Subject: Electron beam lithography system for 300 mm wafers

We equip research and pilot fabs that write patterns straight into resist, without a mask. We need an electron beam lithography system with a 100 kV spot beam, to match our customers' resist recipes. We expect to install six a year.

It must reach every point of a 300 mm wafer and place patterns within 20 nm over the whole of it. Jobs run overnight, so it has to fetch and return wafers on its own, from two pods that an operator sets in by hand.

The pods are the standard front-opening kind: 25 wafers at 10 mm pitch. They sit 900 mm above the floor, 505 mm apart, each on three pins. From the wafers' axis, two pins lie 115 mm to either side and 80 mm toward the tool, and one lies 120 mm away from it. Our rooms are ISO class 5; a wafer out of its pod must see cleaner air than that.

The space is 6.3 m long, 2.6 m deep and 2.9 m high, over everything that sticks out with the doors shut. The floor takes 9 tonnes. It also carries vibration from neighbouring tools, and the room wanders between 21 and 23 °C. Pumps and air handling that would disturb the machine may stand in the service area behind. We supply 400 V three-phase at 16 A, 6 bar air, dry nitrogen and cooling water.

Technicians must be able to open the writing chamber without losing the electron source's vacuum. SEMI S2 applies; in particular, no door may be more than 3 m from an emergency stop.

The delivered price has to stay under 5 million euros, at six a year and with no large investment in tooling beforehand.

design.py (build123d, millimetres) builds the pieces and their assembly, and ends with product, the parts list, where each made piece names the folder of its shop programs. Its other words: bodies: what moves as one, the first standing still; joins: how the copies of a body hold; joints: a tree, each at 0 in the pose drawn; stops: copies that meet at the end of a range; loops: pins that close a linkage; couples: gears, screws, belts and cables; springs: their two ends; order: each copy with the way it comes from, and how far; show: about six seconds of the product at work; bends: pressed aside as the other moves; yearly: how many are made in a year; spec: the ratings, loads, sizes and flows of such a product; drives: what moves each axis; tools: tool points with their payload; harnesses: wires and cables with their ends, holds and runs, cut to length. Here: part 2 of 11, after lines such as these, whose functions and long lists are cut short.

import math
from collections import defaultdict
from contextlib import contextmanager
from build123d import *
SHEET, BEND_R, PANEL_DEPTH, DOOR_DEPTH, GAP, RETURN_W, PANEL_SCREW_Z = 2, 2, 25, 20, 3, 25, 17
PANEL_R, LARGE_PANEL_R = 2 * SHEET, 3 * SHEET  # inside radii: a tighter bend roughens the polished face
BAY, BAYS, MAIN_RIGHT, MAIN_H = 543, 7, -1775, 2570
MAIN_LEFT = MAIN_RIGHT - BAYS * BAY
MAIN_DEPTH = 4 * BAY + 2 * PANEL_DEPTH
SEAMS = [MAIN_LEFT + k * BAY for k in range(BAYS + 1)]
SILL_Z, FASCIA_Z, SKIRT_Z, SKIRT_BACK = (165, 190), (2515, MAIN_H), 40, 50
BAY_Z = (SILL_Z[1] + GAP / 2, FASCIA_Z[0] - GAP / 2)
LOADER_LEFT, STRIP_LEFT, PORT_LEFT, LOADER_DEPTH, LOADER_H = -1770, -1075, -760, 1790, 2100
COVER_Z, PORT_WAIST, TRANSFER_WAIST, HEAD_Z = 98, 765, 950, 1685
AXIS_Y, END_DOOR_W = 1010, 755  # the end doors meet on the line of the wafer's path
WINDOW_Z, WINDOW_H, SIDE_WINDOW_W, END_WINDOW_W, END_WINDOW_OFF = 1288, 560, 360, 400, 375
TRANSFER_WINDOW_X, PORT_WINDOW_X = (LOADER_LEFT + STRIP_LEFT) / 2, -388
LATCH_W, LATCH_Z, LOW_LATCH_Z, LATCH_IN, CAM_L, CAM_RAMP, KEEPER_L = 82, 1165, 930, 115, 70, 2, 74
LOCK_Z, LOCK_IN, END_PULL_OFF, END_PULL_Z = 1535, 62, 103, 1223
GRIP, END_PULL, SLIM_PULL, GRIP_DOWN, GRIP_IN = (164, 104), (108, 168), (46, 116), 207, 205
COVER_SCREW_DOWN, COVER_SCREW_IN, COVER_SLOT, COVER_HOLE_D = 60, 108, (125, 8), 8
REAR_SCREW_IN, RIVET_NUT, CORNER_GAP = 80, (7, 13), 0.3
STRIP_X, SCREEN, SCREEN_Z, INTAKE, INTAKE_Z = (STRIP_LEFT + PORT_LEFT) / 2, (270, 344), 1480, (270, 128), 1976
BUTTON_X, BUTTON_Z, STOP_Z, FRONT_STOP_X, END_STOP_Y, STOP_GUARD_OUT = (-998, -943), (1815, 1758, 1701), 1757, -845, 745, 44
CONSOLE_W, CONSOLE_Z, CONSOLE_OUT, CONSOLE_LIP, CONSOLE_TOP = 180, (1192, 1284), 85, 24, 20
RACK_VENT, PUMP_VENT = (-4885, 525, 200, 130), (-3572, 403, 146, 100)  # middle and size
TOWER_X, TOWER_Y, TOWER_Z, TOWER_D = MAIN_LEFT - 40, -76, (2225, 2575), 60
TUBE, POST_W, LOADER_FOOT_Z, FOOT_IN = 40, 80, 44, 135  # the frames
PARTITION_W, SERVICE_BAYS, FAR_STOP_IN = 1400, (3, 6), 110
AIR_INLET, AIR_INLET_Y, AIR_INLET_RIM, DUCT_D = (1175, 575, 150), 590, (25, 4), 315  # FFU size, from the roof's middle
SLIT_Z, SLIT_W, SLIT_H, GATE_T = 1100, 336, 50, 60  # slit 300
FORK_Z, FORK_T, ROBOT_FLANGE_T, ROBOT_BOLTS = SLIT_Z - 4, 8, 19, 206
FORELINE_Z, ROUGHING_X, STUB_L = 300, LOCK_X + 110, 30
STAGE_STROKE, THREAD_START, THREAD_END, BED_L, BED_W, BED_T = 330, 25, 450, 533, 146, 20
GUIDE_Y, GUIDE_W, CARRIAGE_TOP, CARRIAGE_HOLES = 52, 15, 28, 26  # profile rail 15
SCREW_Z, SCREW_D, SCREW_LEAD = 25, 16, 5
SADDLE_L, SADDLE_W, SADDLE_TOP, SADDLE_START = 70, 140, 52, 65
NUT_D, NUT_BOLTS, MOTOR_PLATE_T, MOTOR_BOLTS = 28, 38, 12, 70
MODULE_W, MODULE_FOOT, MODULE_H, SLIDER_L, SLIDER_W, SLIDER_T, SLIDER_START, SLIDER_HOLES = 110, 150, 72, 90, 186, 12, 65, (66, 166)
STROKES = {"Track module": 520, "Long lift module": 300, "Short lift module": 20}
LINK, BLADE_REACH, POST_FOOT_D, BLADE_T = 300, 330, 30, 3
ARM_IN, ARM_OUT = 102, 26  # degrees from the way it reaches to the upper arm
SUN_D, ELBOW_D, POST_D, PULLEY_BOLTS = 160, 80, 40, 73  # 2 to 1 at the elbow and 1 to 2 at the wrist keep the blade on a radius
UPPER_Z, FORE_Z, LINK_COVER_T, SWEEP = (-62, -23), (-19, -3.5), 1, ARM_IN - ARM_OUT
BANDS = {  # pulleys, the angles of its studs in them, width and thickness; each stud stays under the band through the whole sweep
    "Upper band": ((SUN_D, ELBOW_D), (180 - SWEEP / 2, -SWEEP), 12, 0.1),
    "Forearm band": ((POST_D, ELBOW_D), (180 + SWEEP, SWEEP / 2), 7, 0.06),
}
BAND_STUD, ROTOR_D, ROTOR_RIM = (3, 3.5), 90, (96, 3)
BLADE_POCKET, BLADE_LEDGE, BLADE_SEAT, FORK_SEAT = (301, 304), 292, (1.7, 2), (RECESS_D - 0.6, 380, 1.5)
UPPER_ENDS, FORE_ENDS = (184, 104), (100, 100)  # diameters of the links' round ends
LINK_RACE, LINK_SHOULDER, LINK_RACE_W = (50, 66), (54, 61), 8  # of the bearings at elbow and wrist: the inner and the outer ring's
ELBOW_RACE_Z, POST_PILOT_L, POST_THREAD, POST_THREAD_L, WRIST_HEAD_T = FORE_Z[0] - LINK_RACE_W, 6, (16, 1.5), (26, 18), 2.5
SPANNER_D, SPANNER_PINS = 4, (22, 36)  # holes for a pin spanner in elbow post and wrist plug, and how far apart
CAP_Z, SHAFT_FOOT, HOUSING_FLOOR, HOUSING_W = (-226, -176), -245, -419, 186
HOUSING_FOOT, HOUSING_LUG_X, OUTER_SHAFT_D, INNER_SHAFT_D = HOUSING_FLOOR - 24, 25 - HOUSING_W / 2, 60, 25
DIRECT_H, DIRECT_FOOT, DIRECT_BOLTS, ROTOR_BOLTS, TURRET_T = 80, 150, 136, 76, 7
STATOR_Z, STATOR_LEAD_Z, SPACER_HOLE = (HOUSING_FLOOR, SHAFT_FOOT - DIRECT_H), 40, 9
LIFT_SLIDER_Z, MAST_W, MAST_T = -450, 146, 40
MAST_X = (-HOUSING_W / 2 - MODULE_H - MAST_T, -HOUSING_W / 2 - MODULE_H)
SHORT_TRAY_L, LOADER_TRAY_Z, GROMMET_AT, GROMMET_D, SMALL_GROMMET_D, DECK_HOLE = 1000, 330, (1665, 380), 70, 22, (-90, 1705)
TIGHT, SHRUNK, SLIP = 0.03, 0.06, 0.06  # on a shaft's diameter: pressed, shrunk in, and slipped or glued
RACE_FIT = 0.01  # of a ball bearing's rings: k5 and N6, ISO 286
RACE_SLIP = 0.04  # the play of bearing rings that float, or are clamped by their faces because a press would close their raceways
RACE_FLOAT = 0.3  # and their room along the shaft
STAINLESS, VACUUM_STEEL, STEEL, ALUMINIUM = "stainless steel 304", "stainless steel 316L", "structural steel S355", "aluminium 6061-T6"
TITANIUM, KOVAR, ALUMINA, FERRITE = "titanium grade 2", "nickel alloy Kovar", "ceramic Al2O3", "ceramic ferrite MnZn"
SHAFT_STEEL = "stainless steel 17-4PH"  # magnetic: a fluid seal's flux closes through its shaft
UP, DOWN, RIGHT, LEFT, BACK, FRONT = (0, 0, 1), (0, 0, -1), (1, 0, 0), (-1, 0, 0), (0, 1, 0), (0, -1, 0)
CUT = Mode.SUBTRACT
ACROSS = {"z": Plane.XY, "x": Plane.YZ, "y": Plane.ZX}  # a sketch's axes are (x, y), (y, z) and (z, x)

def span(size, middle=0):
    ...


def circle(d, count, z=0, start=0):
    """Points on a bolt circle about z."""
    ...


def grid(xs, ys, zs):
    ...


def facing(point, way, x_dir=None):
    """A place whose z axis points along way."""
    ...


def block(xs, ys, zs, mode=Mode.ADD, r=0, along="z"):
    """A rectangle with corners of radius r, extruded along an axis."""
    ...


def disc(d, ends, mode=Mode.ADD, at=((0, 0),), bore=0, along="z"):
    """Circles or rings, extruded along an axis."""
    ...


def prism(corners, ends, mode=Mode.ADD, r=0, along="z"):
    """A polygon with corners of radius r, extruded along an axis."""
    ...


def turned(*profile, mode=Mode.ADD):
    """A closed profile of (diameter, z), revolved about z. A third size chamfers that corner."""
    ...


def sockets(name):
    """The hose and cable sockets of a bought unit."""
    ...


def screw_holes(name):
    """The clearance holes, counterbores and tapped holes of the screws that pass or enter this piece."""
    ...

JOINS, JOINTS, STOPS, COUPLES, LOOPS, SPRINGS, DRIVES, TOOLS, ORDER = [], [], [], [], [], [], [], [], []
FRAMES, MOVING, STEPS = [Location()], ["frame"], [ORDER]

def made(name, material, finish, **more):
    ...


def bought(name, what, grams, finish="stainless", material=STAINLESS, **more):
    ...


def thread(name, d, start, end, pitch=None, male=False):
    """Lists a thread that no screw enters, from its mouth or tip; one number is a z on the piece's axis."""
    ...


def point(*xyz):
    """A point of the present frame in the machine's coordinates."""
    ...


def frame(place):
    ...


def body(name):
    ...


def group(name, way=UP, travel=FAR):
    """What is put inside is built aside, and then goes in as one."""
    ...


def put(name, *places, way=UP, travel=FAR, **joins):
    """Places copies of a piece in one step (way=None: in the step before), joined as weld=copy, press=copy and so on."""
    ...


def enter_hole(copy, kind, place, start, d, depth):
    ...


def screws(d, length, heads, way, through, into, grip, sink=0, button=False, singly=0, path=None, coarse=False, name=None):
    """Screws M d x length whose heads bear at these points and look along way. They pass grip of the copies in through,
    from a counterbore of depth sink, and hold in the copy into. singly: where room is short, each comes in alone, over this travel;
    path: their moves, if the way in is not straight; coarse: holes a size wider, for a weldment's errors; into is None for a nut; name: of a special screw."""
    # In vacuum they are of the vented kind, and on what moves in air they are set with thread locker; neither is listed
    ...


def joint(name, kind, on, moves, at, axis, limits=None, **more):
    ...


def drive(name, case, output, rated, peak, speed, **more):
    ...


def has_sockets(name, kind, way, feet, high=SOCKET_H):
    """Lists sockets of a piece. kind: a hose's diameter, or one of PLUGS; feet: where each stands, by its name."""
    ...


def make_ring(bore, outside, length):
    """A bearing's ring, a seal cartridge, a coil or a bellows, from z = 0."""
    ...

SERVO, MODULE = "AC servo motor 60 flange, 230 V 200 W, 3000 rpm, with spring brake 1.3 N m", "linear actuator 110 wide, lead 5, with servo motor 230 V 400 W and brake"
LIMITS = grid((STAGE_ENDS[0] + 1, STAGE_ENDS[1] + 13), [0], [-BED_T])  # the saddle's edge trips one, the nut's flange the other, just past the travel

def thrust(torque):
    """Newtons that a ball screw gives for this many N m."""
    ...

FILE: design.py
def fit_axis(name, moving, position, sense):
    """Builds an axis aside, its saddle at position from the free end; the joint counts along sense * x. Gives bed and saddle."""
    fixed, rotor, x, face = MOVING[-1], f"{name} screw", SADDLE_START + position, BED_L + MOTOR_PLATE_T
    bed, carriages = put("Drive bed"), []
    for y in span(2 * GUIDE_Y):
        screws(4, 16, grid(range(THREAD_START + 20, THREAD_END, 180), [y], [9.7]), UP, put("Guide rail", (0, y, 0)), bed, 9.7, 5.3)
        with body(moving):
            carriages.append(put("Guide carriage", (x, y, 0), way=LEFT))
    with group(f"{name} spindle"):
        nut_face = facing((x + SADDLE_L / 2, 0, SCREW_Z), RIGHT)
        with body(rotor):
            screw = put("Ball screw", facing((THREAD_START, 0, SCREW_Z), RIGHT))
        near = put("Fixed support", (THREAD_END, 0, 0), way=None)
        put("Stage bumper", facing((THREAD_END, 0, SCREW_Z), LEFT), way=LEFT, glue=near)
        with body(moving):
            nut = put("Ball nut", nut_face, way=LEFT)  # it is run onto the screw from its sleeve
            saddle = put("Saddle", (x, 0, 0), way=LEFT)
            with frame(nut_face):
                screws(5, 20, circle(NUT_BOLTS, 4, 10, 45), UP, nut, saddle, 10)
        with group(f"{name} free end", LEFT):
            far = put("Free support", (THREAD_START - 21, 0, 0))
            put("Stage bumper", facing((THREAD_START - 1, 0, SCREW_Z), RIGHT), way=RIGHT, glue=far)
        with body(rotor):
            coupling = put("Bellows coupling", facing((THREAD_END + 38, 0, SCREW_Z), RIGHT), way=RIGHT, clamp=screw)
    screws(6, 35, grid([THREAD_END + 12.5], span(46), [25]), UP, near, bed, 25, 10)
    screws(6, 35, grid([THREAD_START - 11], span(46), [25]), UP, far, bed, 25, 10)
    with body(moving):
        for y, carriage in zip(span(2 * GUIDE_Y), carriages):
            screws(4, 16, grid([x], span(CARRIAGE_HOLES, y), [CARRIAGE_TOP + 11]), UP, saddle, carriage, 11, 13)
    put("Limit switch", *[facing(at, DOWN) for at in LIMITS], way=DOWN, travel=40)
    plate = put("Motor plate", (BED_L, 0, 0), way=RIGHT)
    screws(6, 25, grid([face], span(84), [-BED_T / 2]), RIGHT, plate, bed, MOTOR_PLATE_T)
    with frame(facing((face, 0, SCREW_Z), LEFT, BACK)):
        case = put("Servo case", way=DOWN)
        with body(rotor):
            shaft = put("Servo shaft", way=None, clamp=coupling)
        screws(5, 16, circle(MOTOR_BOLTS, 4, -7.5, 45), DOWN, case, plate, 7.5)
    joint(name, "slide", fixed, moving, (x, 0, SCREW_Z), (sense, 0, 0), sorted((-sense * position, sense * (STAGE_STROKE - position))))
    joint(rotor, "hinge", fixed, rotor, (THREAD_END, 0, SCREW_Z), RIGHT)
    COUPLES.append({"follows": rotor, "drive": name, "ratio": -sense * 360 / SCREW_LEAD, "between": [screw, nut], "unit": True})
    drive(name, case, shaft, thrust(0.64), thrust(1.9), 50, brake=True)
    return bed, saddle


def make_module(name):
    length = STROKES[name] + 2 * SLIDER_START
    half = [(MODULE_FOOT / 2, 0), (MODULE_FOOT / 2, 10), (MODULE_W / 2, 10), (MODULE_W / 2, 40), (40, 40), (46, 54)]
    with BuildPart() as part:
        prism(half + [(-y, z) for y, z in half[::-1]], (0, length), along="x")
        block((0, SLIDER_START - SLIDER_L / 2 - 2), span(MODULE_W), (0, 58))  # bearing blocks, which are its end stops
        block((length - SLIDER_START + SLIDER_L / 2 + 2, length + 40), span(MODULE_W), (0, 58))
        block((length + 40, length + 176), span(60), (4, 64), r=4, along="x")  # motor
        sockets(name)
        screw_holes(name)
    return part.part


for module_name, module_stroke in STROKES.items():
    bought(module_name, MODULE, 3600 + 9 * module_stroke, "aluminium", "aluminium")
    has_sockets(module_name, "M17 9", BACK, {"in": (module_stroke + 2 * SLIDER_START + 130, 30, 34)})


@bought("Module slider", MODULE, 700, "aluminium", "aluminium")
def make_module_slider():
    with BuildPart() as part:
        block(span(SLIDER_L), span(SLIDER_W), (MODULE_H - SLIDER_T, MODULE_H))
        block(span(SLIDER_L), span(MODULE_W), (40.1, MODULE_H))
        prism([(-40.05, 40), (40.05, 40), (46.08, 54.05), (-46.08, 54.05)], span(SLIDER_L), CUT, along="x")
        screw_holes("Module slider")
    return part.part


def fit_module(piece, name, moving, seat, position, sense, speed, way=UP):
    """On its seat, with the slider at position from the free end. Gives the slider."""
    fixed, x, unit = MOVING[-1], SLIDER_START + position, put(piece, way=way)
    with body(moving):
        slider = put("Module slider", (x, 0, 0), way=None)
    screws(6, 20, grid((12, STROKES[piece] + 2 * SLIDER_START - 12), span(130), [10]), UP, unit, seat, 10)
    joint(name, "slide", fixed, moving, (x, 0, 47), (sense, 0, 0), sorted((-sense * position, sense * (STROKES[piece] - position))))
    drive(name, unit, slider, thrust(1.27), thrust(3.8), speed, brake=True)
    return slider


# ---------------------------------------------------------------- Robots

DIRECT = "torque motor 120 x 80 with foot flange and encoder, 230 V 150 W, 6 N m, hole 30"
BEARINGS = {  # bore, between the rings, outside, width
    "Shoulder bearing": ("ball bearing 6012, 60 x 95 x 18", (60, 72, 95, 18), 420),
    "Sun bearing": ("ball bearing 6805, 25 x 37 x 7", (25, 29, 37, 7), 22),
    "Link bearing": ("crossed roller bearing 50 x 66 x 8, stainless", (LINK_RACE[0], 57, LINK_RACE[1], LINK_RACE_W), 80),
}
for bearing_name, (bearing_kind, _, bearing_grams) in BEARINGS.items():
    bought(f"{bearing_name} inner", bearing_kind, round(0.4 * bearing_grams), "bright steel")
    bought(f"{bearing_name} outer", bearing_kind, round(0.6 * bearing_grams), "bright steel")


def make_inner_ring(name):
    bore, between, _, width = BEARINGS[name][1]
    return make_ring(bore, between, width)


def make_outer_ring(name):
    _, between, outside, width = BEARINGS[name][1]
    return make_ring(between + 0.1, outside, width)


def fit_bearing(name, at, inner_body, way, **joins):
    """Sets a bearing in its housing; its inner ring turns with another body."""
    put(f"{name} outer", at, way=way, **joins)
    with body(inner_body):
        put(f"{name} inner", at, way=None)


def seal_cartridge(bore, outside, length):
    """Its two O-rings, drawn as squeezed, seal it in its bore and keep it from turning. It is pulled out to be changed."""
    disc(outside, (0, length), bore=bore)
    for z in span(length / 2, length / 2):
        disc(outside, span(2.8, z), CUT, bore=outside - 3)
        disc(outside + SLIP, span(2, z), bore=outside - 3)


@bought("Outer fluid seal", "magnetic fluid seal cartridge 60 x 90 x 25, with two static FKM rings", 600)
def make_outer_fluid_seal():
    with BuildPart() as part:
        seal_cartridge(OUTER_SHAFT_D + 0.1, 90, 25)
        disc(80, (0, RACE_FLOAT), CUT)  # clears the bearing's inner ring
    return part.part


@bought("Inner fluid seal", "magnetic fluid seal cartridge 25 x 38 x 20, with two static FKM rings", 80)
def make_inner_fluid_seal():
    with BuildPart() as part:
        seal_cartridge(INNER_SHAFT_D + 0.1, 38, 20)
        disc(33, (0, RACE_FLOAT), CUT)
    return part.part


@bought("Direct drive case", DIRECT, 2900, "black paint", "aluminium")
def make_direct_drive_case():
    with BuildPart() as part:
        turned((30, 0), (DIRECT_FOOT, 0), (DIRECT_FOOT, 10), (120, 10), (120, DIRECT_H - 4), (90.2, DIRECT_H - 4), (90.2, 19.9), (30, 19.9))
        screw_holes("Direct drive case")
    return part.part


has_sockets("Direct drive case", "push-pull 12", BACK, {"in": (0, 60, STATOR_LEAD_Z)}, 0)


@bought("Direct drive rotor", DIRECT, 1600, "bright steel", "steel")
def make_direct_drive_rotor():
    with BuildPart() as part:
        disc(ROTOR_D, (20, DIRECT_H), bore=30)
        screw_holes("Direct drive rotor")
    return part.part


@made("Robot housing", ALUMINIUM, "anodised aluminium")
def make_robot_housing():
    with BuildPart() as part:
        block(span(HOUSING_W), span(HOUSING_W), (HOUSING_FOOT, CAP_Z[0]))
        block((-HOUSING_W / 2, HOUSING_LUG_X), span(HOUSING_W), (LIFT_SLIDER_Z - SLIDER_L / 2, HOUSING_FLOOR))  # the slider's seat
        disc(DIRECT_FOOT + 0.1, (HOUSING_FLOOR, CAP_Z[0]), CUT)  # centres both motors and the cap
        disc(24, (0, HOUSING_W / 2), CUT, [(z + STATOR_LEAD_Z, 0) for z in STATOR_Z], along="y")  # for the motors' cables
        screw_holes("Robot housing")
    return part.part


@made("Motor spacer", ALUMINIUM, "anodised aluminium")
def make_motor_spacer():
    high = STATOR_Z[1] - STATOR_Z[0]
    with BuildPart() as part:
        turned((122, 10, 0.5), (DIRECT_FOOT, 10, 1), (DIRECT_FOOT, high, 1), (122, high, 0.5))
        disc(24, (0, DIRECT_FOOT / 2), CUT, [(STATOR_LEAD_Z, 0)], along="y")
        disc(SPACER_HOLE, (10, high), CUT, circle(DIRECT_BOLTS, 3))
    return part.part


@made("Robot cap", VACUUM_STEEL, "stainless")
def make_robot_cap():
    """The air presses the fluid seal against the lip, and the bearing closes it in."""
    (low, high), race, cartridge = CAP_Z, 95 - RACE_FIT, 90 + SLIP
    with BuildPart() as part:
        outside = [(DIRECT_FOOT, low - 3, 1), (DIRECT_FOOT, low), (HOUSING_W, low, 0.5), (HOUSING_W, low + 12, 1), (125, low + 12), (125, high)]
        turned(*outside, (80, high, 0.5), (80, low + 43), (cartridge, low + 43), (cartridge, low + 18, 0.5), (race, low + 18), (race, low - 3, 1))
        screw_holes("Robot cap")
    return part.part


def rotor_rim(face, thick):
    """The outside of a shaft's flange: its rim centres it on the motor's rotor within 0.02."""
    low = face - ROTOR_RIM[1]
    return [(ROTOR_D + 0.04, face), (ROTOR_D + 0.04, low, 0.5), (ROTOR_RIM[0], low, 0.5), (ROTOR_RIM[0], face + thick, 0.5)]


@made("Inner shaft", SHAFT_STEEL, "stainless")
def make_inner_shaft():
    foot, seat, top = HOUSING_FLOOR + DIRECT_H, UPPER_Z[0] - 27 - RACE_FLOAT, UPPER_Z[0] + 18
    with BuildPart() as part:
        flange = [(0, foot), *rotor_rim(foot, TURRET_T), (INNER_SHAFT_D + 3, foot + TURRET_T)]
        turned(*flange, (INNER_SHAFT_D + 3, seat), (INNER_SHAFT_D - RACE_SLIP, seat), (INNER_SHAFT_D - RACE_SLIP, top, 1), (0, top))
        screw_holes("Inner shaft")
    return part.part


@made("Outer shaft", SHAFT_STEEL, "stainless")
def make_outer_shaft():
    """The air presses the fluid seal against the upper arm."""
    seat, top, race, cartridge = CAP_Z[0] - RACE_FLOAT, UPPER_Z[0], 37 - RACE_FIT, 38 + SLIP
    with BuildPart() as part:
        flange = [(33, SHAFT_FOOT, 0.5), *rotor_rim(SHAFT_FOOT, 10), (OUTER_SHAFT_D + 4, SHAFT_FOOT + 10), (OUTER_SHAFT_D + 4, seat), (OUTER_SHAFT_D - RACE_SLIP, seat)]
        turned(*flange, (OUTER_SHAFT_D - RACE_SLIP, top, 1), (cartridge, top, 1), (cartridge, top - 20), (race, top - 20), (race, top - 27), (33, top - 27))
        screw_holes("Outer shaft")
    return part.part


def link_outline(ends, zs, mode=Mode.ADD):
    """Two round ends, one link apart, and the tangents between them."""
    first, second = (d / 2 for d in ends)
    sine = (first - second) / LINK
    cosine = math.sqrt(1 - sine**2)
    a, b = (first * sine, first * cosine), (LINK + second * sine, second * cosine)
    with BuildSketch(Plane.XY.offset(zs[0])) as sketch:
        with BuildLine():
            ThreePointArc(a, (-first, 0), (a[0], -a[1]))
            Line((a[0], -a[1]), (b[0], -b[1]))
            ThreePointArc((b[0], -b[1]), (LINK + second, 0), b)
            Line(b, a)
        make_face()
    extrude(sketch.sketch, zs[1] - zs[0], UP, mode=mode)


def link_core(xs, ys, zs):
    """What is left standing inside the band's loop: it keeps the link from twisting under the load."""
    half = list(zip(xs, ys))
    prism([(x, -y) for x, y in half] + half[::-1], zs, r=6)


@made("Upper arm", ALUMINIUM, "aluminium")
def make_upper_arm():
    low, high = UPPER_Z
    with BuildPart() as part:
        link_outline(UPPER_ENDS, UPPER_Z)
        link_outline((SUN_D + 8, ELBOW_D + 8), (low + 8, high), CUT)
        link_core((88, 252), (59, 37), (low + 8, high))
        disc(LINK_SHOULDER[0], (low + 8, ELBOW_RACE_Z), at=[(LINK, 0)])
        disc(POST_FOOT_D, (ELBOW_RACE_Z - POST_PILOT_L - 1, high), CUT, [(LINK, 0)])
        disc(POST_THREAD[0], UPPER_Z, CUT, [(LINK, 0)])
        disc(28, UPPER_Z, CUT)
        screw_holes("Upper arm")
    return part.part


@made("Forearm", STAINLESS, "stainless")
def make_forearm():
    """It must pass the slits, so it is flat, and takes its stiffness from steel."""
    low, high = FORE_Z
    with BuildPart() as part:
        link_outline(FORE_ENDS, FORE_Z)
        link_outline((POST_D + 4, ELBOW_D + 4), (low + 7, high), CUT)
        link_core((42, 250), (16, 30), (low + 7, high))
        disc(ELBOW_D + 2, (low + 7, high), CUT)
        disc(ELBOW_D + 6, (low + 4, high), CUT, [(LINK, 0)])
        disc(LINK_SHOULDER[0], (low + 4, -LINK_RACE_W), at=[(LINK, 0)])
        disc(LINK_RACE[0] - RACE_SLIP, (-LINK_RACE_W, -0.5), at=[(LINK, 0)])  # the wrist bearing's seat
        disc(POST_THREAD[0], (low, 0), CUT, [(LINK, 0)])
        disc(LINK_SHOULDER[0] + 4, FORE_Z, CUT)
        screw_holes("Forearm")
    return part.part


thread("Upper arm", POST_THREAD[0], (LINK, 0, ELBOW_RACE_Z - POST_PILOT_L - 1), (LINK, 0, UPPER_Z[0]), POST_THREAD[1])
thread("Forearm", POST_THREAD[0], (LINK, 0, -0.5), (LINK, 0, FORE_Z[0]), POST_THREAD[1])


def link_cover(name, ends):
    with BuildPart() as part:
        link_outline(ends, (0, LINK_COVER_T))
        disc(ELBOW_D + 2, (0, LINK_COVER_T), CUT, [(LINK, 0)])
        screw_holes(name)
    return part.part


@made("Upper arm cover", "aluminium 5052-H32", "aluminium")
def make_upper_arm_cover():
    return link_cover("Upper arm cover", UPPER_ENDS)


@made("Forearm cover", "aluminium 5052-H32", "aluminium")
def make_forearm_cover():
    return link_cover("Forearm cover", FORE_ENDS)


@made("Sun pulley", ALUMINIUM, "aluminium")
def make_sun_pulley():
    with BuildPart() as part:
        turned((0, 0), (INNER_SHAFT_D, 0), (INNER_SHAFT_D, -3, 0.5), (SUN_D + 3, -3, 0.5), (SUN_D + 3, 1.5), (SUN_D, 1.5), (SUN_D, 16, 1), (0, 16))  # the rim keeps the band up
        screw_holes("Sun pulley")
    return part.part


@made("Elbow pulley", STAINLESS, "stainless")
def make_elbow_pulley():
    """The forearm's screws clamp the bearing's outer ring on its shoulder."""
    low, race, shoulder = UPPER_Z[0] + 16, LINK_RACE[1] + RACE_SLIP, LINK_SHOULDER[1]
    with BuildPart() as part:
        rim = [(ELBOW_D + 3, low, 0.5), (ELBOW_D + 3, low + 3.5), (ELBOW_D, low + 3.5)]
        turned((shoulder, low), *rim, (ELBOW_D, FORE_Z[0], 0.5), (race, FORE_Z[0], 0.5), (race, ELBOW_RACE_Z), (shoulder, ELBOW_RACE_Z))
        screw_holes("Elbow pulley")
    return part.part


def threaded_end(shoulder, length, d, pitch):
    """The outline of a thread under a shoulder, from its tip, with its relief."""
    relief, root = shoulder - 2 * pitch, d - 1.6 * pitch
    return [(d, shoulder - length, 0.6 * pitch), (d, relief), (root, relief), (root, shoulder)]


def male_thread(name, shoulder, length, d, pitch):
    thread(name, d, shoulder - length, shoulder - 2 * pitch, pitch, male=True)


@made("Elbow post", STAINLESS, "stainless")
def make_elbow_post():
    """Screwed home with 60 N m, its collar clamps the bearing's inner ring; the band's pull turns it with under 2 N m."""
    foot, top, race, collar, pilot = ELBOW_RACE_Z - POST_PILOT_L, FORE_Z[1] - 0.3, LINK_RACE[0] - RACE_SLIP, LINK_SHOULDER[0], POST_FOOT_D - RACE_SLIP
    with BuildPart() as part:
        stud = [(0, foot - POST_THREAD_L[0]), *threaded_end(foot, POST_THREAD_L[0], *POST_THREAD), (pilot, foot, 1), (pilot, ELBOW_RACE_Z + 0.5)]
        turned(*stud, (race, ELBOW_RACE_Z + 0.5, 0.5), (race, FORE_Z[0]), (collar, FORE_Z[0]), (collar, FORE_Z[0] + 7), (POST_D, FORE_Z[0] + 7), (POST_D, top, 0.5), (0, top))
        disc(SPANNER_D, (top - 5, top), CUT, circle(SPANNER_PINS[0], 2))
        screw_holes("Elbow post")
    return part.part


@made("Wrist plug", "phosphor bronze", "bronze")
def make_wrist_plug():
    """Its head clamps the bearing's inner ring; bronze does not gall in the stainless thread."""
    with BuildPart() as part:
        turned((0, -POST_THREAD_L[1]), *threaded_end(0, POST_THREAD_L[1], *POST_THREAD), (LINK_SHOULDER[0], 0), (LINK_SHOULDER[0], WRIST_HEAD_T, 0.5), (0, WRIST_HEAD_T))
        disc(SPANNER_D, (0, WRIST_HEAD_T), CUT, circle(SPANNER_PINS[1], 2))
    return part.part


male_thread("Elbow post", ELBOW_RACE_Z - POST_PILOT_L, POST_THREAD_L[0], *POST_THREAD)
male_thread("Wrist plug", 0, POST_THREAD_L[1], *POST_THREAD)


@made("Wrist pulley", STAINLESS, "stainless")
def make_wrist_pulley():
    """The blade's screws clamp the bearing's outer ring on its shoulder."""
    low, race, shoulder = FORE_Z[0] + 5, LINK_RACE[1] + RACE_SLIP, LINK_SHOULDER[1]
    with BuildPart() as part:
        turned((shoulder, low), (ELBOW_D, low, 0.5), (ELBOW_D, 0, 0.5), (race, 0, 0.5), (race, -LINK_RACE_W), (shoulder, -LINK_RACE_W))
        screw_holes("Wrist pulley")
    return part.part


def band_studs(name):
    """In the band's frame; each looks out of its pulley."""
    pulleys, turns, width, _ = BANDS[name]
    return [Pos(x, 0, width / 2) * Rot(0, 0, turn) * facing((d / 2, 0, 0), RIGHT) for x, d, turn in zip((0, LINK), pulleys, turns)]


def band(name):
    """A stud pins it to each pulley, so it cannot creep. It is laid on slack, and its turnbuckle is drawn up to 150 MPa; no pulley is under 660 thicknesses across."""
    pulleys, _, width, thick = BANDS[name]
    slant = math.degrees(math.asin((pulleys[0] - pulleys[1]) / 2 / LINK))
    with BuildPart() as part:
        link_outline([d + 2 * thick for d in pulleys], (0, width))
        link_outline(pulleys, (0, width), CUT)
        add([stud * Solid.make_cylinder(BAND_STUD[0] / 2, BAND_STUD[1], Plane.XY.offset(thick + 0.3 - BAND_STUD[1])) for stud in band_studs(name)])
        with Locations(Rot(0, 0, slant) * Pos(120, 1.5 - pulleys[0] / 2, width / 2)):
            Box(24, 4, width)  # turnbuckle
    return part.part


def fit_band(name, z, *pulleys):
    for pulley, stud in zip(pulleys, band_studs(name)):
        enter_hole(pulley, "clear", Pos(0, 0, z) * stud, 0, BAND_STUD[0], BAND_STUD[1] + 0.5)
    return put(name, (0, 0, z), way="wound")


@bought("Upper band", "stainless drive belt 12 x 0.1, 982 long, with two riveted studs and a turnbuckle", 18, material="stainless spring steel 301", flexible=True)
def make_upper_band():
    return band("Upper band")


@bought("Forearm band", "stainless drive belt 7 x 0.06, 790 long, with two riveted studs and a turnbuckle", 8, material="stainless spring steel 301", flexible=True)
def make_forearm_band():
    return band("Forearm band")


def fork(name, thickness, neck, tip, seat, width=180, gap=120):
    """seat: the profile of the hollow in which its load lies."""
    with BuildPart() as part:
        half = [(-36, neck / 2), (130, neck / 2), (200, width / 2), (BLADE_REACH + tip, width / 2), (BLADE_REACH + tip, gap / 2), (BLADE_REACH - 70, gap / 2)]
        prism([(x, -y) for x, y in half] + half[::-1], (0, thickness), r=8)
        with BuildPart(mode=Mode.PRIVATE) as hollow:
            turned(*seat)
        add(Pos(BLADE_REACH, 0, 0) * hollow.part, mode=CUT)
        disc(LINK_SHOULDER[0] + 4, (0, thickness), CUT)  # round the wrist plug
        screw_holes(name)
    return part.part


WAFER_NEST = [(0, BLADE_SEAT[0]), (BLADE_LEDGE, BLADE_SEAT[0]), (BLADE_LEDGE, BLADE_SEAT[1]), (BLADE_POCKET[0], BLADE_SEAT[1]), (BLADE_POCKET[0], BLADE_T - 0.4), (BLADE_POCKET[1], BLADE_T), (0, BLADE_T)]
HOLDER_NEST = [(FORK_SEAT[0] - 2, FORK_T), (FORK_SEAT[0], FORK_T - 0.8), (FORK_SEAT[0], FORK_T - FORK_SEAT[2]), (FORK_SEAT[1], FORK_T - FORK_SEAT[2]), (FORK_SEAT[1], FORK_T)]


@made("Wafer blade", ALUMINA, "white ceramic")
def make_wafer_blade():
    """The wafer lies on the outer 4 of its back in a pocket, whose upright walls at the heel and both tips keep it within 0.5 at any stop."""
    return fork("Wafer blade", BLADE_T, 84, 144, WAFER_NEST)


@made("Holder fork", ALUMINA, "white ceramic")
def make_holder_fork():
    """The holder lies in a ring-shaped seat, whose middle stands up in its recess and keeps it within 0.3.
    Under its rated load the arm tilts the holder by 1.7 over its length; there are 4 between the posts' tips and the slit's roof."""
    return fork("Holder fork", FORK_T, 100, 100, HOLDER_NEST)


def reach_angle(distance):
    """How far the upper arm turns to bring the blade's middle this far from the robot's axis."""
    return round(ARM_IN - math.degrees(math.acos((distance - BLADE_REACH) / (2 * LINK))), 1)


def fit_direct_drive(z, turning):
    case = put("Direct drive case", (0, 0, z))
    with body(turning):
        return case, put("Direct drive rotor", (0, 0, z), way=None)


def fit_robot_drive(name):
    """The housing with its two direct drives and coaxial shafts: both motors together turn the arm, the upper one alone
    stretches it. Gives housing, outer shaft and inner shaft."""
    lift, turret, upper = f"{name} housing", f"{name} turret", f"{name} upper arm"
    deck = HOUSING_FLOOR + DIRECT_H
    with body(lift):
        housing = put("Robot housing")
        turn_motor = fit_direct_drive(STATOR_Z[0], turret)
    with body(turret):
        inner = put("Inner shaft")
        screws(5, 16, circle(ROTOR_BOLTS, 3, deck + TURRET_T), UP, inner, turn_motor[1], TURRET_T)
    with body(lift):
        spacer = put("Motor spacer", (0, 0, STATOR_Z[0]))
        reach_motor, grip = fit_direct_drive(STATOR_Z[1], upper), STATOR_Z[1] + 10 - STATOR_Z[0]
        screws(5, 120, circle(DIRECT_BOLTS, 3, STATOR_Z[1] + 10), UP, [reach_motor[0], spacer, turn_motor[0]], housing, grip)
    with body(upper):
        outer = put("Outer shaft")
        screws(5, 20, circle(ROTOR_BOLTS, 3, SHAFT_FOOT + 10), UP, outer, reach_motor[1], 10)
        fit_bearing("Sun bearing", (0, 0, UPPER_Z[0] - 27), turret, UP, press=outer)  # the motors' own bearings locate the shafts, which float in these two
        put("Inner fluid seal", (0, 0, UPPER_Z[0] - 20))
    with body(lift):
        with group(f"{name} cap"):
            cap = put("Robot cap")
            put("Outer fluid seal", (0, 0, CAP_Z[0] + 18), way=DOWN)
            fit_bearing("Shoulder bearing", (0, 0, CAP_Z[0]), upper, DOWN, press=cap)
        screws(5, 20, circle(HOUSING_W - 14, 3, CAP_Z[0] + 12), UP, cap, housing, 12)
    joint(f"{name} turn", "hinge", lift, turret, (0, 0, deck), UP, (-100, 190))
    joint(f"{name} reach", "hinge", turret, upper, (0, 0, SHAFT_FOOT), DOWN, (0, ARM_IN - ARM_OUT))
    drive(f"{name} turn", *turn_motor, 6, 18, 90)
    drive(f"{name} reach", *reach_motor, 6, 18, 90, **{"with": f"{name} turn"})
    return housing, outer, inner


def fit_robot_lift(name, module, position, mast, speed):
    """The lift on its mast, and the drive housing on the slider. position: how far it stands below its top. Gives the two shafts."""
    with frame(facing((MAST_X[1], 0, LIFT_SLIDER_Z + SLIDER_START + position), RIGHT, DOWN)):
        slider = fit_module(module, f"{name} lift", f"{name} housing", mast, position, -1, speed)
    with body(f"{name} housing"):
        with group(f"{name} drive", RIGHT):
            housing, outer, inner = fit_robot_drive(name)
        screws(6, 25, grid([-HOUSING_W / 2 - SLIDER_T], span(SLIDER_HOLES[1]), span(SLIDER_HOLES[0], LIFT_SLIDER_Z)), LEFT, slider, housing, SLIDER_T)
    return outer, inner


def fit_robot_arm(name, outer, inner, blade, thickness, payload):
    """The two links, their bands and the blade, drawn in and facing along +x."""
    turret, upper, fore, hand = (f"{name} {part}" for part in ("turret", "upper arm", "forearm", "hand"))
    low = UPPER_Z[0]
    with frame(Rot(0, 0, ARM_IN)), body(upper):
        arm = put("Upper arm")
        screws(5, 16, circle(49, 3, low + 8), UP, arm, outer, 8)
        with body(turret):
            sun = put("Sun pulley", (0, 0, low + 18))
            screws(4, 16, circle(14, 2, low + 27), UP, sun, inner, 9, 7)
        elbow_place = Pos(LINK, 0, 0) * Rot(0, 0, -2 * ARM_IN)
        with group(f"{name} elbow"), body(fore):
            elbow = put("Elbow pulley", elbow_place)
            fit_bearing("Link bearing", (LINK, 0, ELBOW_RACE_Z), upper, UP)
        post = put("Elbow post", (LINK, 0, 0))
        upper_band = fit_band("Upper band", low + 20, sun, elbow)
        cover = put("Upper arm cover", (0, 0, UPPER_Z[1]))
        screws(3, 6, grid((4 - UPPER_ENDS[0] / 2, LINK - 65), [0], [UPPER_Z[1] + LINK_COVER_T]), UP, cover, arm, LINK_COVER_T, button=True)
        joint(f"{name} elbow", "hinge", upper, fore, (LINK, 0, ELBOW_RACE_Z + LINK_RACE_W / 2), UP)
        COUPLES.append({"follows": f"{name} elbow", "drive": f"{name} reach", "ratio": SUN_D / ELBOW_D, "between": [elbow, sun], "belt": upper_band})
        with frame(elbow_place), body(fore):
            forearm = put("Forearm")
            screws(4, 16, circle(PULLEY_BOLTS, 3, FORE_Z[0] + 7), UP, forearm, elbow, 7)
            wrist_place = Pos(LINK, 0, 0) * Rot(0, 0, ARM_IN)
            with group(f"{name} wrist"), body(hand):
                wrist = put("Wrist pulley", wrist_place)
                fit_bearing("Link bearing", (LINK, 0, -LINK_RACE_W), fore, UP)
            put("Wrist plug", (LINK, 0, 0))
            fore_band = fit_band("Forearm band", FORE_Z[0] + 7.5, post, wrist)
            cover = put("Forearm cover", (0, 0, FORE_Z[1]))
            screws(3, 6, grid((4 - FORE_ENDS[0] / 2, LINK - 90), [0], [FORE_Z[1] + LINK_COVER_T]), UP, cover, forearm, LINK_COVER_T, button=True)
            joint(f"{name} wrist", "hinge", fore, hand, (LINK, 0, -LINK_RACE_W / 2), DOWN)
            COUPLES.append({"follows": f"{name} wrist", "drive": f"{name} elbow", "ratio": POST_D / ELBOW_D, "between": [wrist, post], "belt": fore_band})
            with frame(wrist_place), body(hand):
                tool = put(blade)
                screws(4, 16, circle(PULLEY_BOLTS, 3, thickness), UP, tool, wrist, thickness)
                TOOLS.append({"on": tool, "at": point(BLADE_REACH, 0, thickness), "payload_kg": payload})


# ---------------------------------------------------------------- Frames

INNER = PANEL_DEPTH + TUBE  # from a wall's outside to the inside of its frame
MIDDLE = PANEL_DEPTH + TUBE / 2
MAIN_L, MAIN_TOP, LOADER_TOP = BAYS * BAY, MAIN_H - SHEET, LOADER_H - SHEET
MAIN_CROSS, LOADER_CROSS = MAIN_DEPTH - 2 * INNER, LOADER_DEPTH - 2 * INNER
TRANSFER_SIDE, PORT_SIDE = PORT_LEFT - LOADER_LEFT - 2 * TUBE, -PORT_LEFT - TUBE - INNER
POST_Z = (SILL_Z[0] + 60, MAIN_TOP - 100)
TUBES = {  # wide, high, wall, length; a wall that is tapped is as thick as its screws
    "Long bottom rail": (TUBE, 60, 6, MAIN_L - 2 * PANEL_DEPTH),
    "Long top rail": (TUBE, 100, 5, MAIN_L - 2 * PANEL_DEPTH),
    "Short bottom rail": (TUBE, 60, 5, MAIN_CROSS),
    "Short top rail": (TUBE, 100, 5, MAIN_CROSS),
    "Main post": (TUBE, POST_W, 4, POST_Z[1] - POST_Z[0]),
    "Roof beam": (60, 60, 6, MAIN_CROSS),
    "Rack beam": (60, 60, 6, MAIN_CROSS),
    "Long sill": (PANEL_DEPTH, SILL_Z[1] - SILL_Z[0], 2, MAIN_L),
    "End sill": (PANEL_DEPTH, SILL_Z[1] - SILL_Z[0], 2, 4 * BAY),
    "Long fascia": (PANEL_DEPTH, FASCIA_Z[1] - FASCIA_Z[0], 2, MAIN_L),
    "End fascia": (PANEL_DEPTH, FASCIA_Z[1] - FASCIA_Z[0], 2, 4 * BAY),
    "Loader post": (TUBE, TUBE, 3, LOADER_TOP - LOADER_FOOT_Z),
    "Transfer joint post": (TUBE, TUBE, 4, LOADER_TOP - LOADER_FOOT_Z),
    "Port joint post": (TUBE, TUBE, 4, LOADER_TOP - LOADER_FOOT_Z),
    "Transfer bottom rail": (TUBE, 100, 5, TRANSFER_SIDE),
    "Transfer waist rail": (TUBE, 120, 5, TRANSFER_SIDE),
    "Transfer top rail": (TUBE, 60, 5, TRANSFER_SIDE),
    "Transfer head rail": (TUBE, 60, 3, STRIP_LEFT - LOADER_LEFT - 1.5 * TUBE),
    "Strip post": (TUBE, TUBE, 3, LOADER_TOP - TRANSFER_WAIST - 90),
    "Cross rail": (TUBE, 60, 3, LOADER_CROSS),
    "Load port rail": (TUBE, 60, 4, LOADER_CROSS),
    "Transfer tie": (TUBE, 60, 3, TRANSFER_SIDE),
    "Track beam": (160, 80, 6, LOADER_CROSS),
    "Port bottom rail": (TUBE, 100, 5, PORT_SIDE),
    "Port waist rail": (TUBE, 120, 5, PORT_SIDE),
    "Port top rail": (TUBE, 60, 5, PORT_SIDE),
    "End bottom rail": (TUBE, 100, 5, LOADER_CROSS),
    "End waist rail": (TUBE, 120, 5, LOADER_CROSS),
    "End head rail": (TUBE, 60, 3, LOADER_CROSS),
    "End top rail": (TUBE, 60, 3, LOADER_CROSS),
}
for tube_name in TUBES:
    made(tube_name, STAINLESS, "stainless")


def tube(name):
    with BuildPart() as part:
        box_tube(*TUBES[name])
        screw_holes(name)
    return part.part


def make_long_bottom_rail():
    return tube("Long bottom rail")


def make_main_post():
    return tube("Main post")


def make_long_top_rail():
    return tube("Long top rail")


def make_long_sill():
    return tube("Long sill")


def make_long_fascia():
    return tube("Long fascia")


def make_rack_beam():
    return tube("Rack beam")


def make_short_bottom_rail():
    return tube("Short bottom rail")


def make_short_top_rail():
    return tube("Short top rail")


def make_end_sill():
    return tube("End sill")


def make_end_fascia():
    return tube("End fascia")


def make_roof_beam():
    return tube("Roof beam")


def make_loader_post():
    return tube("Loader post")


def make_transfer_joint_post():
    return tube("Transfer joint post")


def make_transfer_bottom_rail():
    return tube("Transfer bottom rail")


def make_transfer_waist_rail():
    return tube("Transfer waist rail")


def make_transfer_top_rail():
    return tube("Transfer top rail")


def make_strip_post():
    return tube("Strip post")


def make_transfer_head_rail():
    return tube("Transfer head rail")


def make_transfer_tie():
    return tube("Transfer tie")


def make_track_beam():
    return tube("Track beam")


def make_cross_rail():
    return tube("Cross rail")


def make_load_port_rail():
    return tube("Load port rail")


def make_port_joint_post():
    return tube("Port joint post")


def make_port_bottom_rail():
    return tube("Port bottom rail")


def make_port_waist_rail():
    return tube("Port waist rail")


def make_port_top_rail():
    return tube("Port top rail")


def make_end_bottom_rail():
    return tube("End bottom rail")


def make_end_waist_rail():
    return tube("End waist rail")


def make_end_head_rail():
    return tube("End head rail")


def make_end_top_rail():
    return tube("End top rail")


# A wall's frame has x along the wall, y into the machine and z up.
END_WALL = Rot(0, 0, 90)
NEAR_WALL = Pos(MAIN_RIGHT, 0, 0) * END_WALL
FAR_WALL = Pos(MAIN_LEFT, MAIN_DEPTH, 0) * Rot(0, 0, -90)
MAIN_REAR = Pos(MAIN_LEFT + MAIN_RIGHT, MAIN_DEPTH, 0) * Rot(0, 0, 180)
TRANSFER_REAR = Pos(LOADER_LEFT + PORT_LEFT, LOADER_DEPTH, 0) * Rot(0, 0, 180)
PORT_REAR = Pos(PORT_LEFT, LOADER_DEPTH, 0) * Rot(0, 0, 180)


def rail(name, start, top, ends, y=MIDDLE, way=FRONT):
    """A tube along the present wall, welded to the copies in ends."""
    return put(name, (start, y, top - TUBES[name][1] / 2), way=way, weld=ends)


def cross_rail(name, x, top, ends, way=UP):
    return put(name, facing((x, INNER, top - TUBES[name][1] / 2), UP, BACK), way=way, weld=ends)


def upright(x, y, z):
    return facing((x, y, z), RIGHT)


@made("Foot arm", STAINLESS, "stainless")
def make_foot_arm():
    with BuildPart() as part:
        block(span(120), (0, FOOT_IN + 35), (0, 20), r=3)
        disc(16, (0, 20), CUT, [(0, FOOT_IN)])  # M16
    return part.part


def hexagon(across, ends):
    prism([p[:2] for p in circle(across / math.cos(math.radians(30)), 6)], ends)


def levelling_foot(length, seat):
    with BuildPart() as part:
        turned((0, 0), (80, 0), (80, 8), (30, 22), (16, 22), (16, 35 + length), (0, 35 + length))
        block(span(36), (0, 72), (0, 8), r=12)  # lug for a floor anchor M12
        disc(13.5, (0, 8), CUT, [(0, 54)])
        hexagon(24, (22, 35))
        hexagon(24, (seat - 13, seat))  # lock nut
    return part.part


@bought("Main foot", "levelling foot M16 x 180 with lock nut, base 80 with anchor lug, 800 kg", 480, threads=[{"male": True, "d": 16, "pitch": 2, "from": [0, 0, SILL_Z[0] + 10], "to": [0, 0, 215]}])
def make_main_foot():
    return levelling_foot(180, SILL_Z[0] + 10)


@bought("Loader foot", "levelling foot M16 x 60 with lock nut, base 80 with anchor lug, 800 kg", 300, threads=[{"male": True, "d": 16, "pitch": 2, "from": [0, 0, LOADER_FOOT_Z + 10], "to": [0, 0, 95]}])
def make_loader_foot():
    return levelling_foot(60, LOADER_FOOT_Z + 10)


@made("Keeper", STAINLESS, "stainless")
def make_keeper():
    with BuildPart() as part:
        block((0, KEEPER_L), (-4, 0), span(60), r=3, along="y")
    return part.part

# ---------------------------------------------------------------- Panels, doors and covers


def folded(line, ends, along, thick=SHEET, inside=None):
    """Sheet bent along a middle line, with this inside radius or one of its thickness, extruded along an axis."""
    line, inside = [Vector(p) for p in line], inside or thick
    ways = [(b - a).normalized() for a, b in zip(line, line[1:])]
    sides, radii = ([], []), []
    for corner, before, after in zip(line, ways[:1] + ways, ways + ways[-1:]):
        mitre = Vector(-before.Y - after.Y, before.X + after.X) * (thick / 2 / (1 + before.dot(after)))
        for side, sign in zip(sides, (-1, 1)):
            side.append(corner + mitre * sign)
            if turn := round(before.cross(after).Z, 6):
                radii.append((side[-1], inside if turn * sign > 0 else inside + thick))
    with BuildSketch(ACROSS[along].offset(ends[0])) as sketch:
        Polygon(*sides[0], *sides[1][::-1], align=None)
        for corner, radius in radii:
            fillet(sketch.vertices().sort_by_distance(corner)[0], radius)
    extrude(sketch.sketch, ends[1] - ends[0], ACROSS[along].z_dir)


def cup_hole(x, z, size):
    return x, z, size[0] - 16, size[1] - 16


def grips(xs, top):
    inset = min(GRIP_IN, (xs[1] - xs[0]) / 4)
    return [(xs[0] + inset, top - GRIP_DOWN), (xs[1] - inset, top - GRIP_DOWN)]


def cover(xs, top, slot_x=None, hole_x=None):
    """Those on the long side have a slot and a small hole between their lower screws."""
    slots = [(slot_x, COVER_Z + PANEL_SCREW_Z, *COVER_SLOT), (hole_x, COVER_Z + PANEL_SCREW_Z, COVER_HOLE_D)] if slot_x else []
    return "cover", xs, (COVER_Z, top), [cup_hole(x, z, GRIP) for x, z in grips(xs, top)] + slots


def bay(k):
    return SEAMS[k], SEAMS[k + 1]


LATCH, SKIN_TOP, END_Y = (LATCH_W, LATCH_W), LOADER_H + GAP / 2, (PANEL_DEPTH, LOADER_DEPTH - PANEL_DEPTH)
SERVICE_DOORS = [  # joint, piece, bay, the latch's side, its distance from that edge, its height
    ("rack door", "Left service door", 0, 1, LATCH_IN, LATCH_Z),
    ("stage door", "Left service door", 2, 1, LATCH_IN, LATCH_Z),
    ("column door", "Column door", 3, 1, 88, LOW_LATCH_Z),
    ("robot door", "Robot door", 4, 1, 160, LOW_LATCH_Z),
    ("alignment door", "Right service door", 5, -1, LATCH_IN, LATCH_Z),
    ("lock door", "Right service door", 6, -1, LATCH_IN, LATCH_Z),
]
COLUMN_PULL, TRANSFER_PULL = (sum(bay(3)) / 2, LOW_LATCH_Z), (-1672, 1321)
BUTTONS = ["Grey button", "Green lamp", "Grey button", "Selector", "Selector", "Grey button"]
BUTTON_PLACES = [(x, z) for z in BUTTON_Z for x in BUTTON_X]


def end_door(side):
    holes = [(AXIS_Y + side * END_WINDOW_OFF, WINDOW_Z, END_WINDOW_W, WINDOW_H), cup_hole(AXIS_Y + side * END_PULL_OFF, END_PULL_Z, END_PULL), (AXIS_Y + side * LOCK_IN, LOCK_Z, 22.3)]
    return "door", sorted((AXIS_Y, AXIS_Y + side * END_DOOR_W)), (PORT_WAIST, HEAD_Z), holes


PANELS = {  # kind, from seam to seam along the wall and upward, cut-outs (middle, and diameter or size)
    "Left service door": ("door", bay(0), BAY_Z, [cup_hole(SEAMS[1] - LATCH_IN, LATCH_Z, LATCH)]),
    "Vent panel": ("fixed", bay(1), BAY_Z, [RACK_VENT]),
    "Column door": ("door", bay(3), BAY_Z, [cup_hole(SEAMS[4] - SERVICE_DOORS[2][4], LOW_LATCH_Z, LATCH), cup_hole(*COLUMN_PULL, LATCH), PUMP_VENT]),
    "Robot door": ("door", bay(4), BAY_Z, [cup_hole(SEAMS[5] - SERVICE_DOORS[3][4], LOW_LATCH_Z, LATCH)]),
    "Right service door": ("door", bay(5), BAY_Z, [cup_hole(SEAMS[5] + LATCH_IN, LATCH_Z, LATCH)]),
    "Rack rear panel": ("fixed", SEAMS[0:4:3], BAY_Z, []),
    "Wide panel": ("fixed", SEAMS[0:3:2], BAY_Z, []),  # rear and far end
    "Tower panel": ("fixed", SEAMS[0:3:2], BAY_Z, [(SEAMS[2] - 25, TOWER_Z[0] - 55, SMALL_GROMMET_D), (SEAMS[0] + FAR_STOP_IN, STOP_Z, 22.3)]),
    "Service panel": ("fixed", bay(0), BAY_Z, [(sum(bay(0)) / 2, FORELINE_Z + 20, 300, 130)]),
    "Partition": ("fixed", (PANEL_DEPTH, PANEL_DEPTH + PARTITION_W), BAY_Z, [(AXIS_Y, SLIT_Z - 20, 420, 140)]),
    "Near end panel": ("fixed", (PANEL_DEPTH + PARTITION_W, MAIN_DEPTH - PANEL_DEPTH), BAY_Z, [(*GROMMET_AT, GROMMET_D)]),
    "Transfer head panel": ("fixed", (LOADER_LEFT, STRIP_LEFT), (HEAD_Z, SKIN_TOP), []),
    "Transfer door": ("door", (LOADER_LEFT, STRIP_LEFT), (TRANSFER_WAIST, HEAD_Z), [(TRANSFER_WINDOW_X, WINDOW_Z, SIDE_WINDOW_W, WINDOW_H), cup_hole(*TRANSFER_PULL, SLIM_PULL), (LOADER_LEFT + LOCK_IN, LOCK_Z, 22.3)]),
    "Control strip": ("fixed", (STRIP_LEFT, PORT_LEFT), (TRANSFER_WAIST, SKIN_TOP), [(STRIP_X, SCREEN_Z, *SCREEN), (STRIP_X, INTAKE_Z, *INTAKE), (FRONT_STOP_X, STOP_Z, 22.3), (STRIP_X, sum(CONSOLE_Z) / 2, SMALL_GROMMET_D)] + [(*p, 22.3) for p in BUTTON_PLACES]),
    "Transfer cover": cover((LOADER_LEFT, PORT_LEFT), TRANSFER_WAIST, -1458, -950),
    "Transfer rear panel": ("fixed", (LOADER_LEFT, PORT_LEFT), (COVER_Z, SKIN_TOP), []),
    "Port window panel": ("fixed", (PORT_LEFT, 0), (PORT_WAIST, SKIN_TOP), [(PORT_WINDOW_X, WINDOW_Z, SIDE_WINDOW_W, WINDOW_H)]),
    "Port rear panel": ("fixed", (PORT_LEFT, 0), (COVER_Z, SKIN_TOP), []),
    "Port side cover": cover((PORT_LEFT, 0), PORT_WAIST, -398, -220),
    "Wide head panel": ("fixed", (END_Y[0], AXIS_Y), (HEAD_Z, SKIN_TOP), [(END_STOP_Y, STOP_Z, 22.3)]),
    "Narrow head panel": ("fixed", (AXIS_Y, END_Y[1]), (HEAD_Z, SKIN_TOP), []),
    "End filler": ("fixed", (END_Y[0], AXIS_Y - END_DOOR_W), (PORT_WAIST, HEAD_Z), []),
    "Left end door": end_door(-1),
    "Right end door": end_door(1),
    "Wide end cover": cover((END_Y[0], AXIS_Y), PORT_WAIST),
    "Narrow end cover": cover((AXIS_Y, END_Y[1]), PORT_WAIST),
}
REAR_PANELS = ("Rack rear panel", "Wide panel", "Tower panel", "Service panel", "Near end panel", "Transfer rear panel", "Port rear panel")
HINGED_RIGHT = ("Right service door", "Transfer door", "Right end door")
PIVOT, PIN_D, HINGE_H, HINGE_NECK, GASKET_T = 10, 8, 26, 7.5, 24
DOOR_OPEN = round(math.degrees(math.atan2(DOOR_DEPTH - PIVOT, SHEET - PIVOT) - math.asin(HINGE_NECK / math.hypot(DOOR_DEPTH - PIVOT, SHEET - PIVOT))) - 0.1, 1)  # the door's edge meets the hinge
for panel_name in PANELS:
    made(panel_name, STAINLESS, "polished stainless")


def panel_radius(name):
    return LARGE_PANEL_R if name in (*REAR_PANELS, "Partition") else PANEL_R


def panel_relief(name):
    """From a seam to the end of the flange that meets it."""
    return GAP / 2 + SHEET + panel_radius(name) + 0.5


def panel(name):
    """A tray whose face lies on y = 0; the origin is where its lower and left seams cross."""
    kind, (left, right), (low, high), cut_outs = PANELS[name]
    edge, mid, radius, relief = (GAP + SHEET) / 2, SHEET / 2, panel_radius(name), panel_relief(name)
    wide, tall, depth = right - left, high - low, DOOR_DEPTH if kind == "door" else PANEL_DEPTH
    with BuildPart() as part:
        folded([(edge, depth), (edge, mid), (wide - edge, mid), (wide - edge, depth)], (relief, tall - relief), "z", inside=radius)
        lower = [(depth - mid, RETURN_W), (depth - mid, edge), (mid, edge)] if kind == "fixed" else [(depth, edge), (mid, edge)]
        folded(lower + [(y, tall - z) for y, z in lower[::-1]], (relief, wide - relief), "x", inside=radius)
        for x, z, *size in cut_outs:
            if len(size) == 1:
                disc(size[0], (0, SHEET), CUT, [(z - low, x - left)], along="y")
            else:
                block(span(size[0], x - left), (0, SHEET), span(size[1], z - low), CUT, 2, "y")
        if kind == "door":  # its corners are closed and welded: they bear on the hinges when it is wide open
            for z in (edge, tall - edge):
                block(span(wide - GAP - 2 * (SHEET + CORNER_GAP), wide / 2), (relief, depth), span(SHEET, z))
            disc(PIN_D + 0.1, (0, tall), CUT, [(wide - GAP / 2 - PIVOT if name in HINGED_RIGHT else GAP / 2 + PIVOT, PIVOT)])
        screw_holes(name)
    return part.part


def make_partition():
    return panel("Partition")


def make_near_end_panel():
    return panel("Near end panel")


def make_wide_panel():
    return panel("Wide panel")


def make_tower_panel():
    return panel("Tower panel")


def make_service_panel():
    return panel("Service panel")


def make_rack_rear_panel():
    return panel("Rack rear panel")


def make_vent_panel():
    return panel("Vent panel")


def make_left_service_door():
    return panel("Left service door")


def make_column_door():
    return panel("Column door")


def make_robot_door():
    return panel("Robot door")


def make_right_service_door():
    return panel("Right service door")


def make_transfer_head_panel():
    return panel("Transfer head panel")


def make_control_strip():
    return panel("Control strip")


def make_transfer_door():
    return panel("Transfer door")


def make_transfer_rear_panel():
    return panel("Transfer rear panel")


def make_port_rear_panel():
    return panel("Port rear panel")


def make_transfer_cover():
    return panel("Transfer cover")


def make_port_window_panel():
    return panel("Port window panel")


def make_port_side_cover():
    return panel("Port side cover")


def make_wide_head_panel():
    return panel("Wide head panel")


def make_narrow_head_panel():
    return panel("Narrow head panel")


def make_end_filler():
    return panel("End filler")


def make_left_end_door():
    return panel("Left end door")


def make_right_end_door():
    return panel("Right end door")


def make_wide_end_cover():
    return panel("Wide end cover")


def make_narrow_end_cover():
    return panel("Narrow end cover")


def flat_sheet(name, wide, deep):
    with BuildPart() as part:
        block(span(wide), span(deep), (0, SHEET), r=3)
        screw_holes(name)
    return part.part


ROOF_W = (MAIN_L - 2 * PANEL_DEPTH) / 3


@made("Main roof", STAINLESS, "stainless")
def make_main_roof():
    return flat_sheet("Main roof", ROOF_W - 2, 4 * BAY - 2)


@made("Inlet roof", STAINLESS, "stainless")
def make_inlet_roof():
    with BuildPart() as part:
        add(flat_sheet("Inlet roof", ROOF_W - 2, 4 * BAY - 2))
        block(span(AIR_INLET[0] + 2), span(AIR_INLET[1] + 2, AIR_INLET_Y), (0, SHEET), CUT, 3)
    return part.part


@bought("Air inlet", "ducted HEPA ceiling outlet 1175 x 575, 1000 m3/h, with gasket and a flush flange for a 315 duct", 14000, "aluminium", "aluminium")
def make_air_inlet():
    """A conditioner that stands apart feeds it with air at 22 +-0.05 C. This falls past column and chambers, passes under the baffle, and leaves over the racks.
    The two fans draw 800 m3/h, so the rest flows out at the grilles and no room air comes in. Its rim lies over both roof beams."""
    (wide, deep, high), (rim, thick) = AIR_INLET, AIR_INLET_RIM
    with BuildPart() as part:
        block(span(wide), span(deep), (-high, 0), r=3)
        block(span(wide + 2 * rim), span(deep + 2 * rim), (0, thick), r=6)
        block(span(wide - 2 * rim), span(deep - 2 * rim), (-high, 0), CUT)  # its pleated filter is left out
        disc(DUCT_D, (0, thick), CUT)
        disc(6, (0, thick), CUT, circle(DUCT_D + 40, 8))
    return part.part


for duct_hole in circle(DUCT_D + 40, 8):
    thread("Air inlet", 6, (*duct_hole[:2], AIR_INLET_RIM[1]), duct_hole)
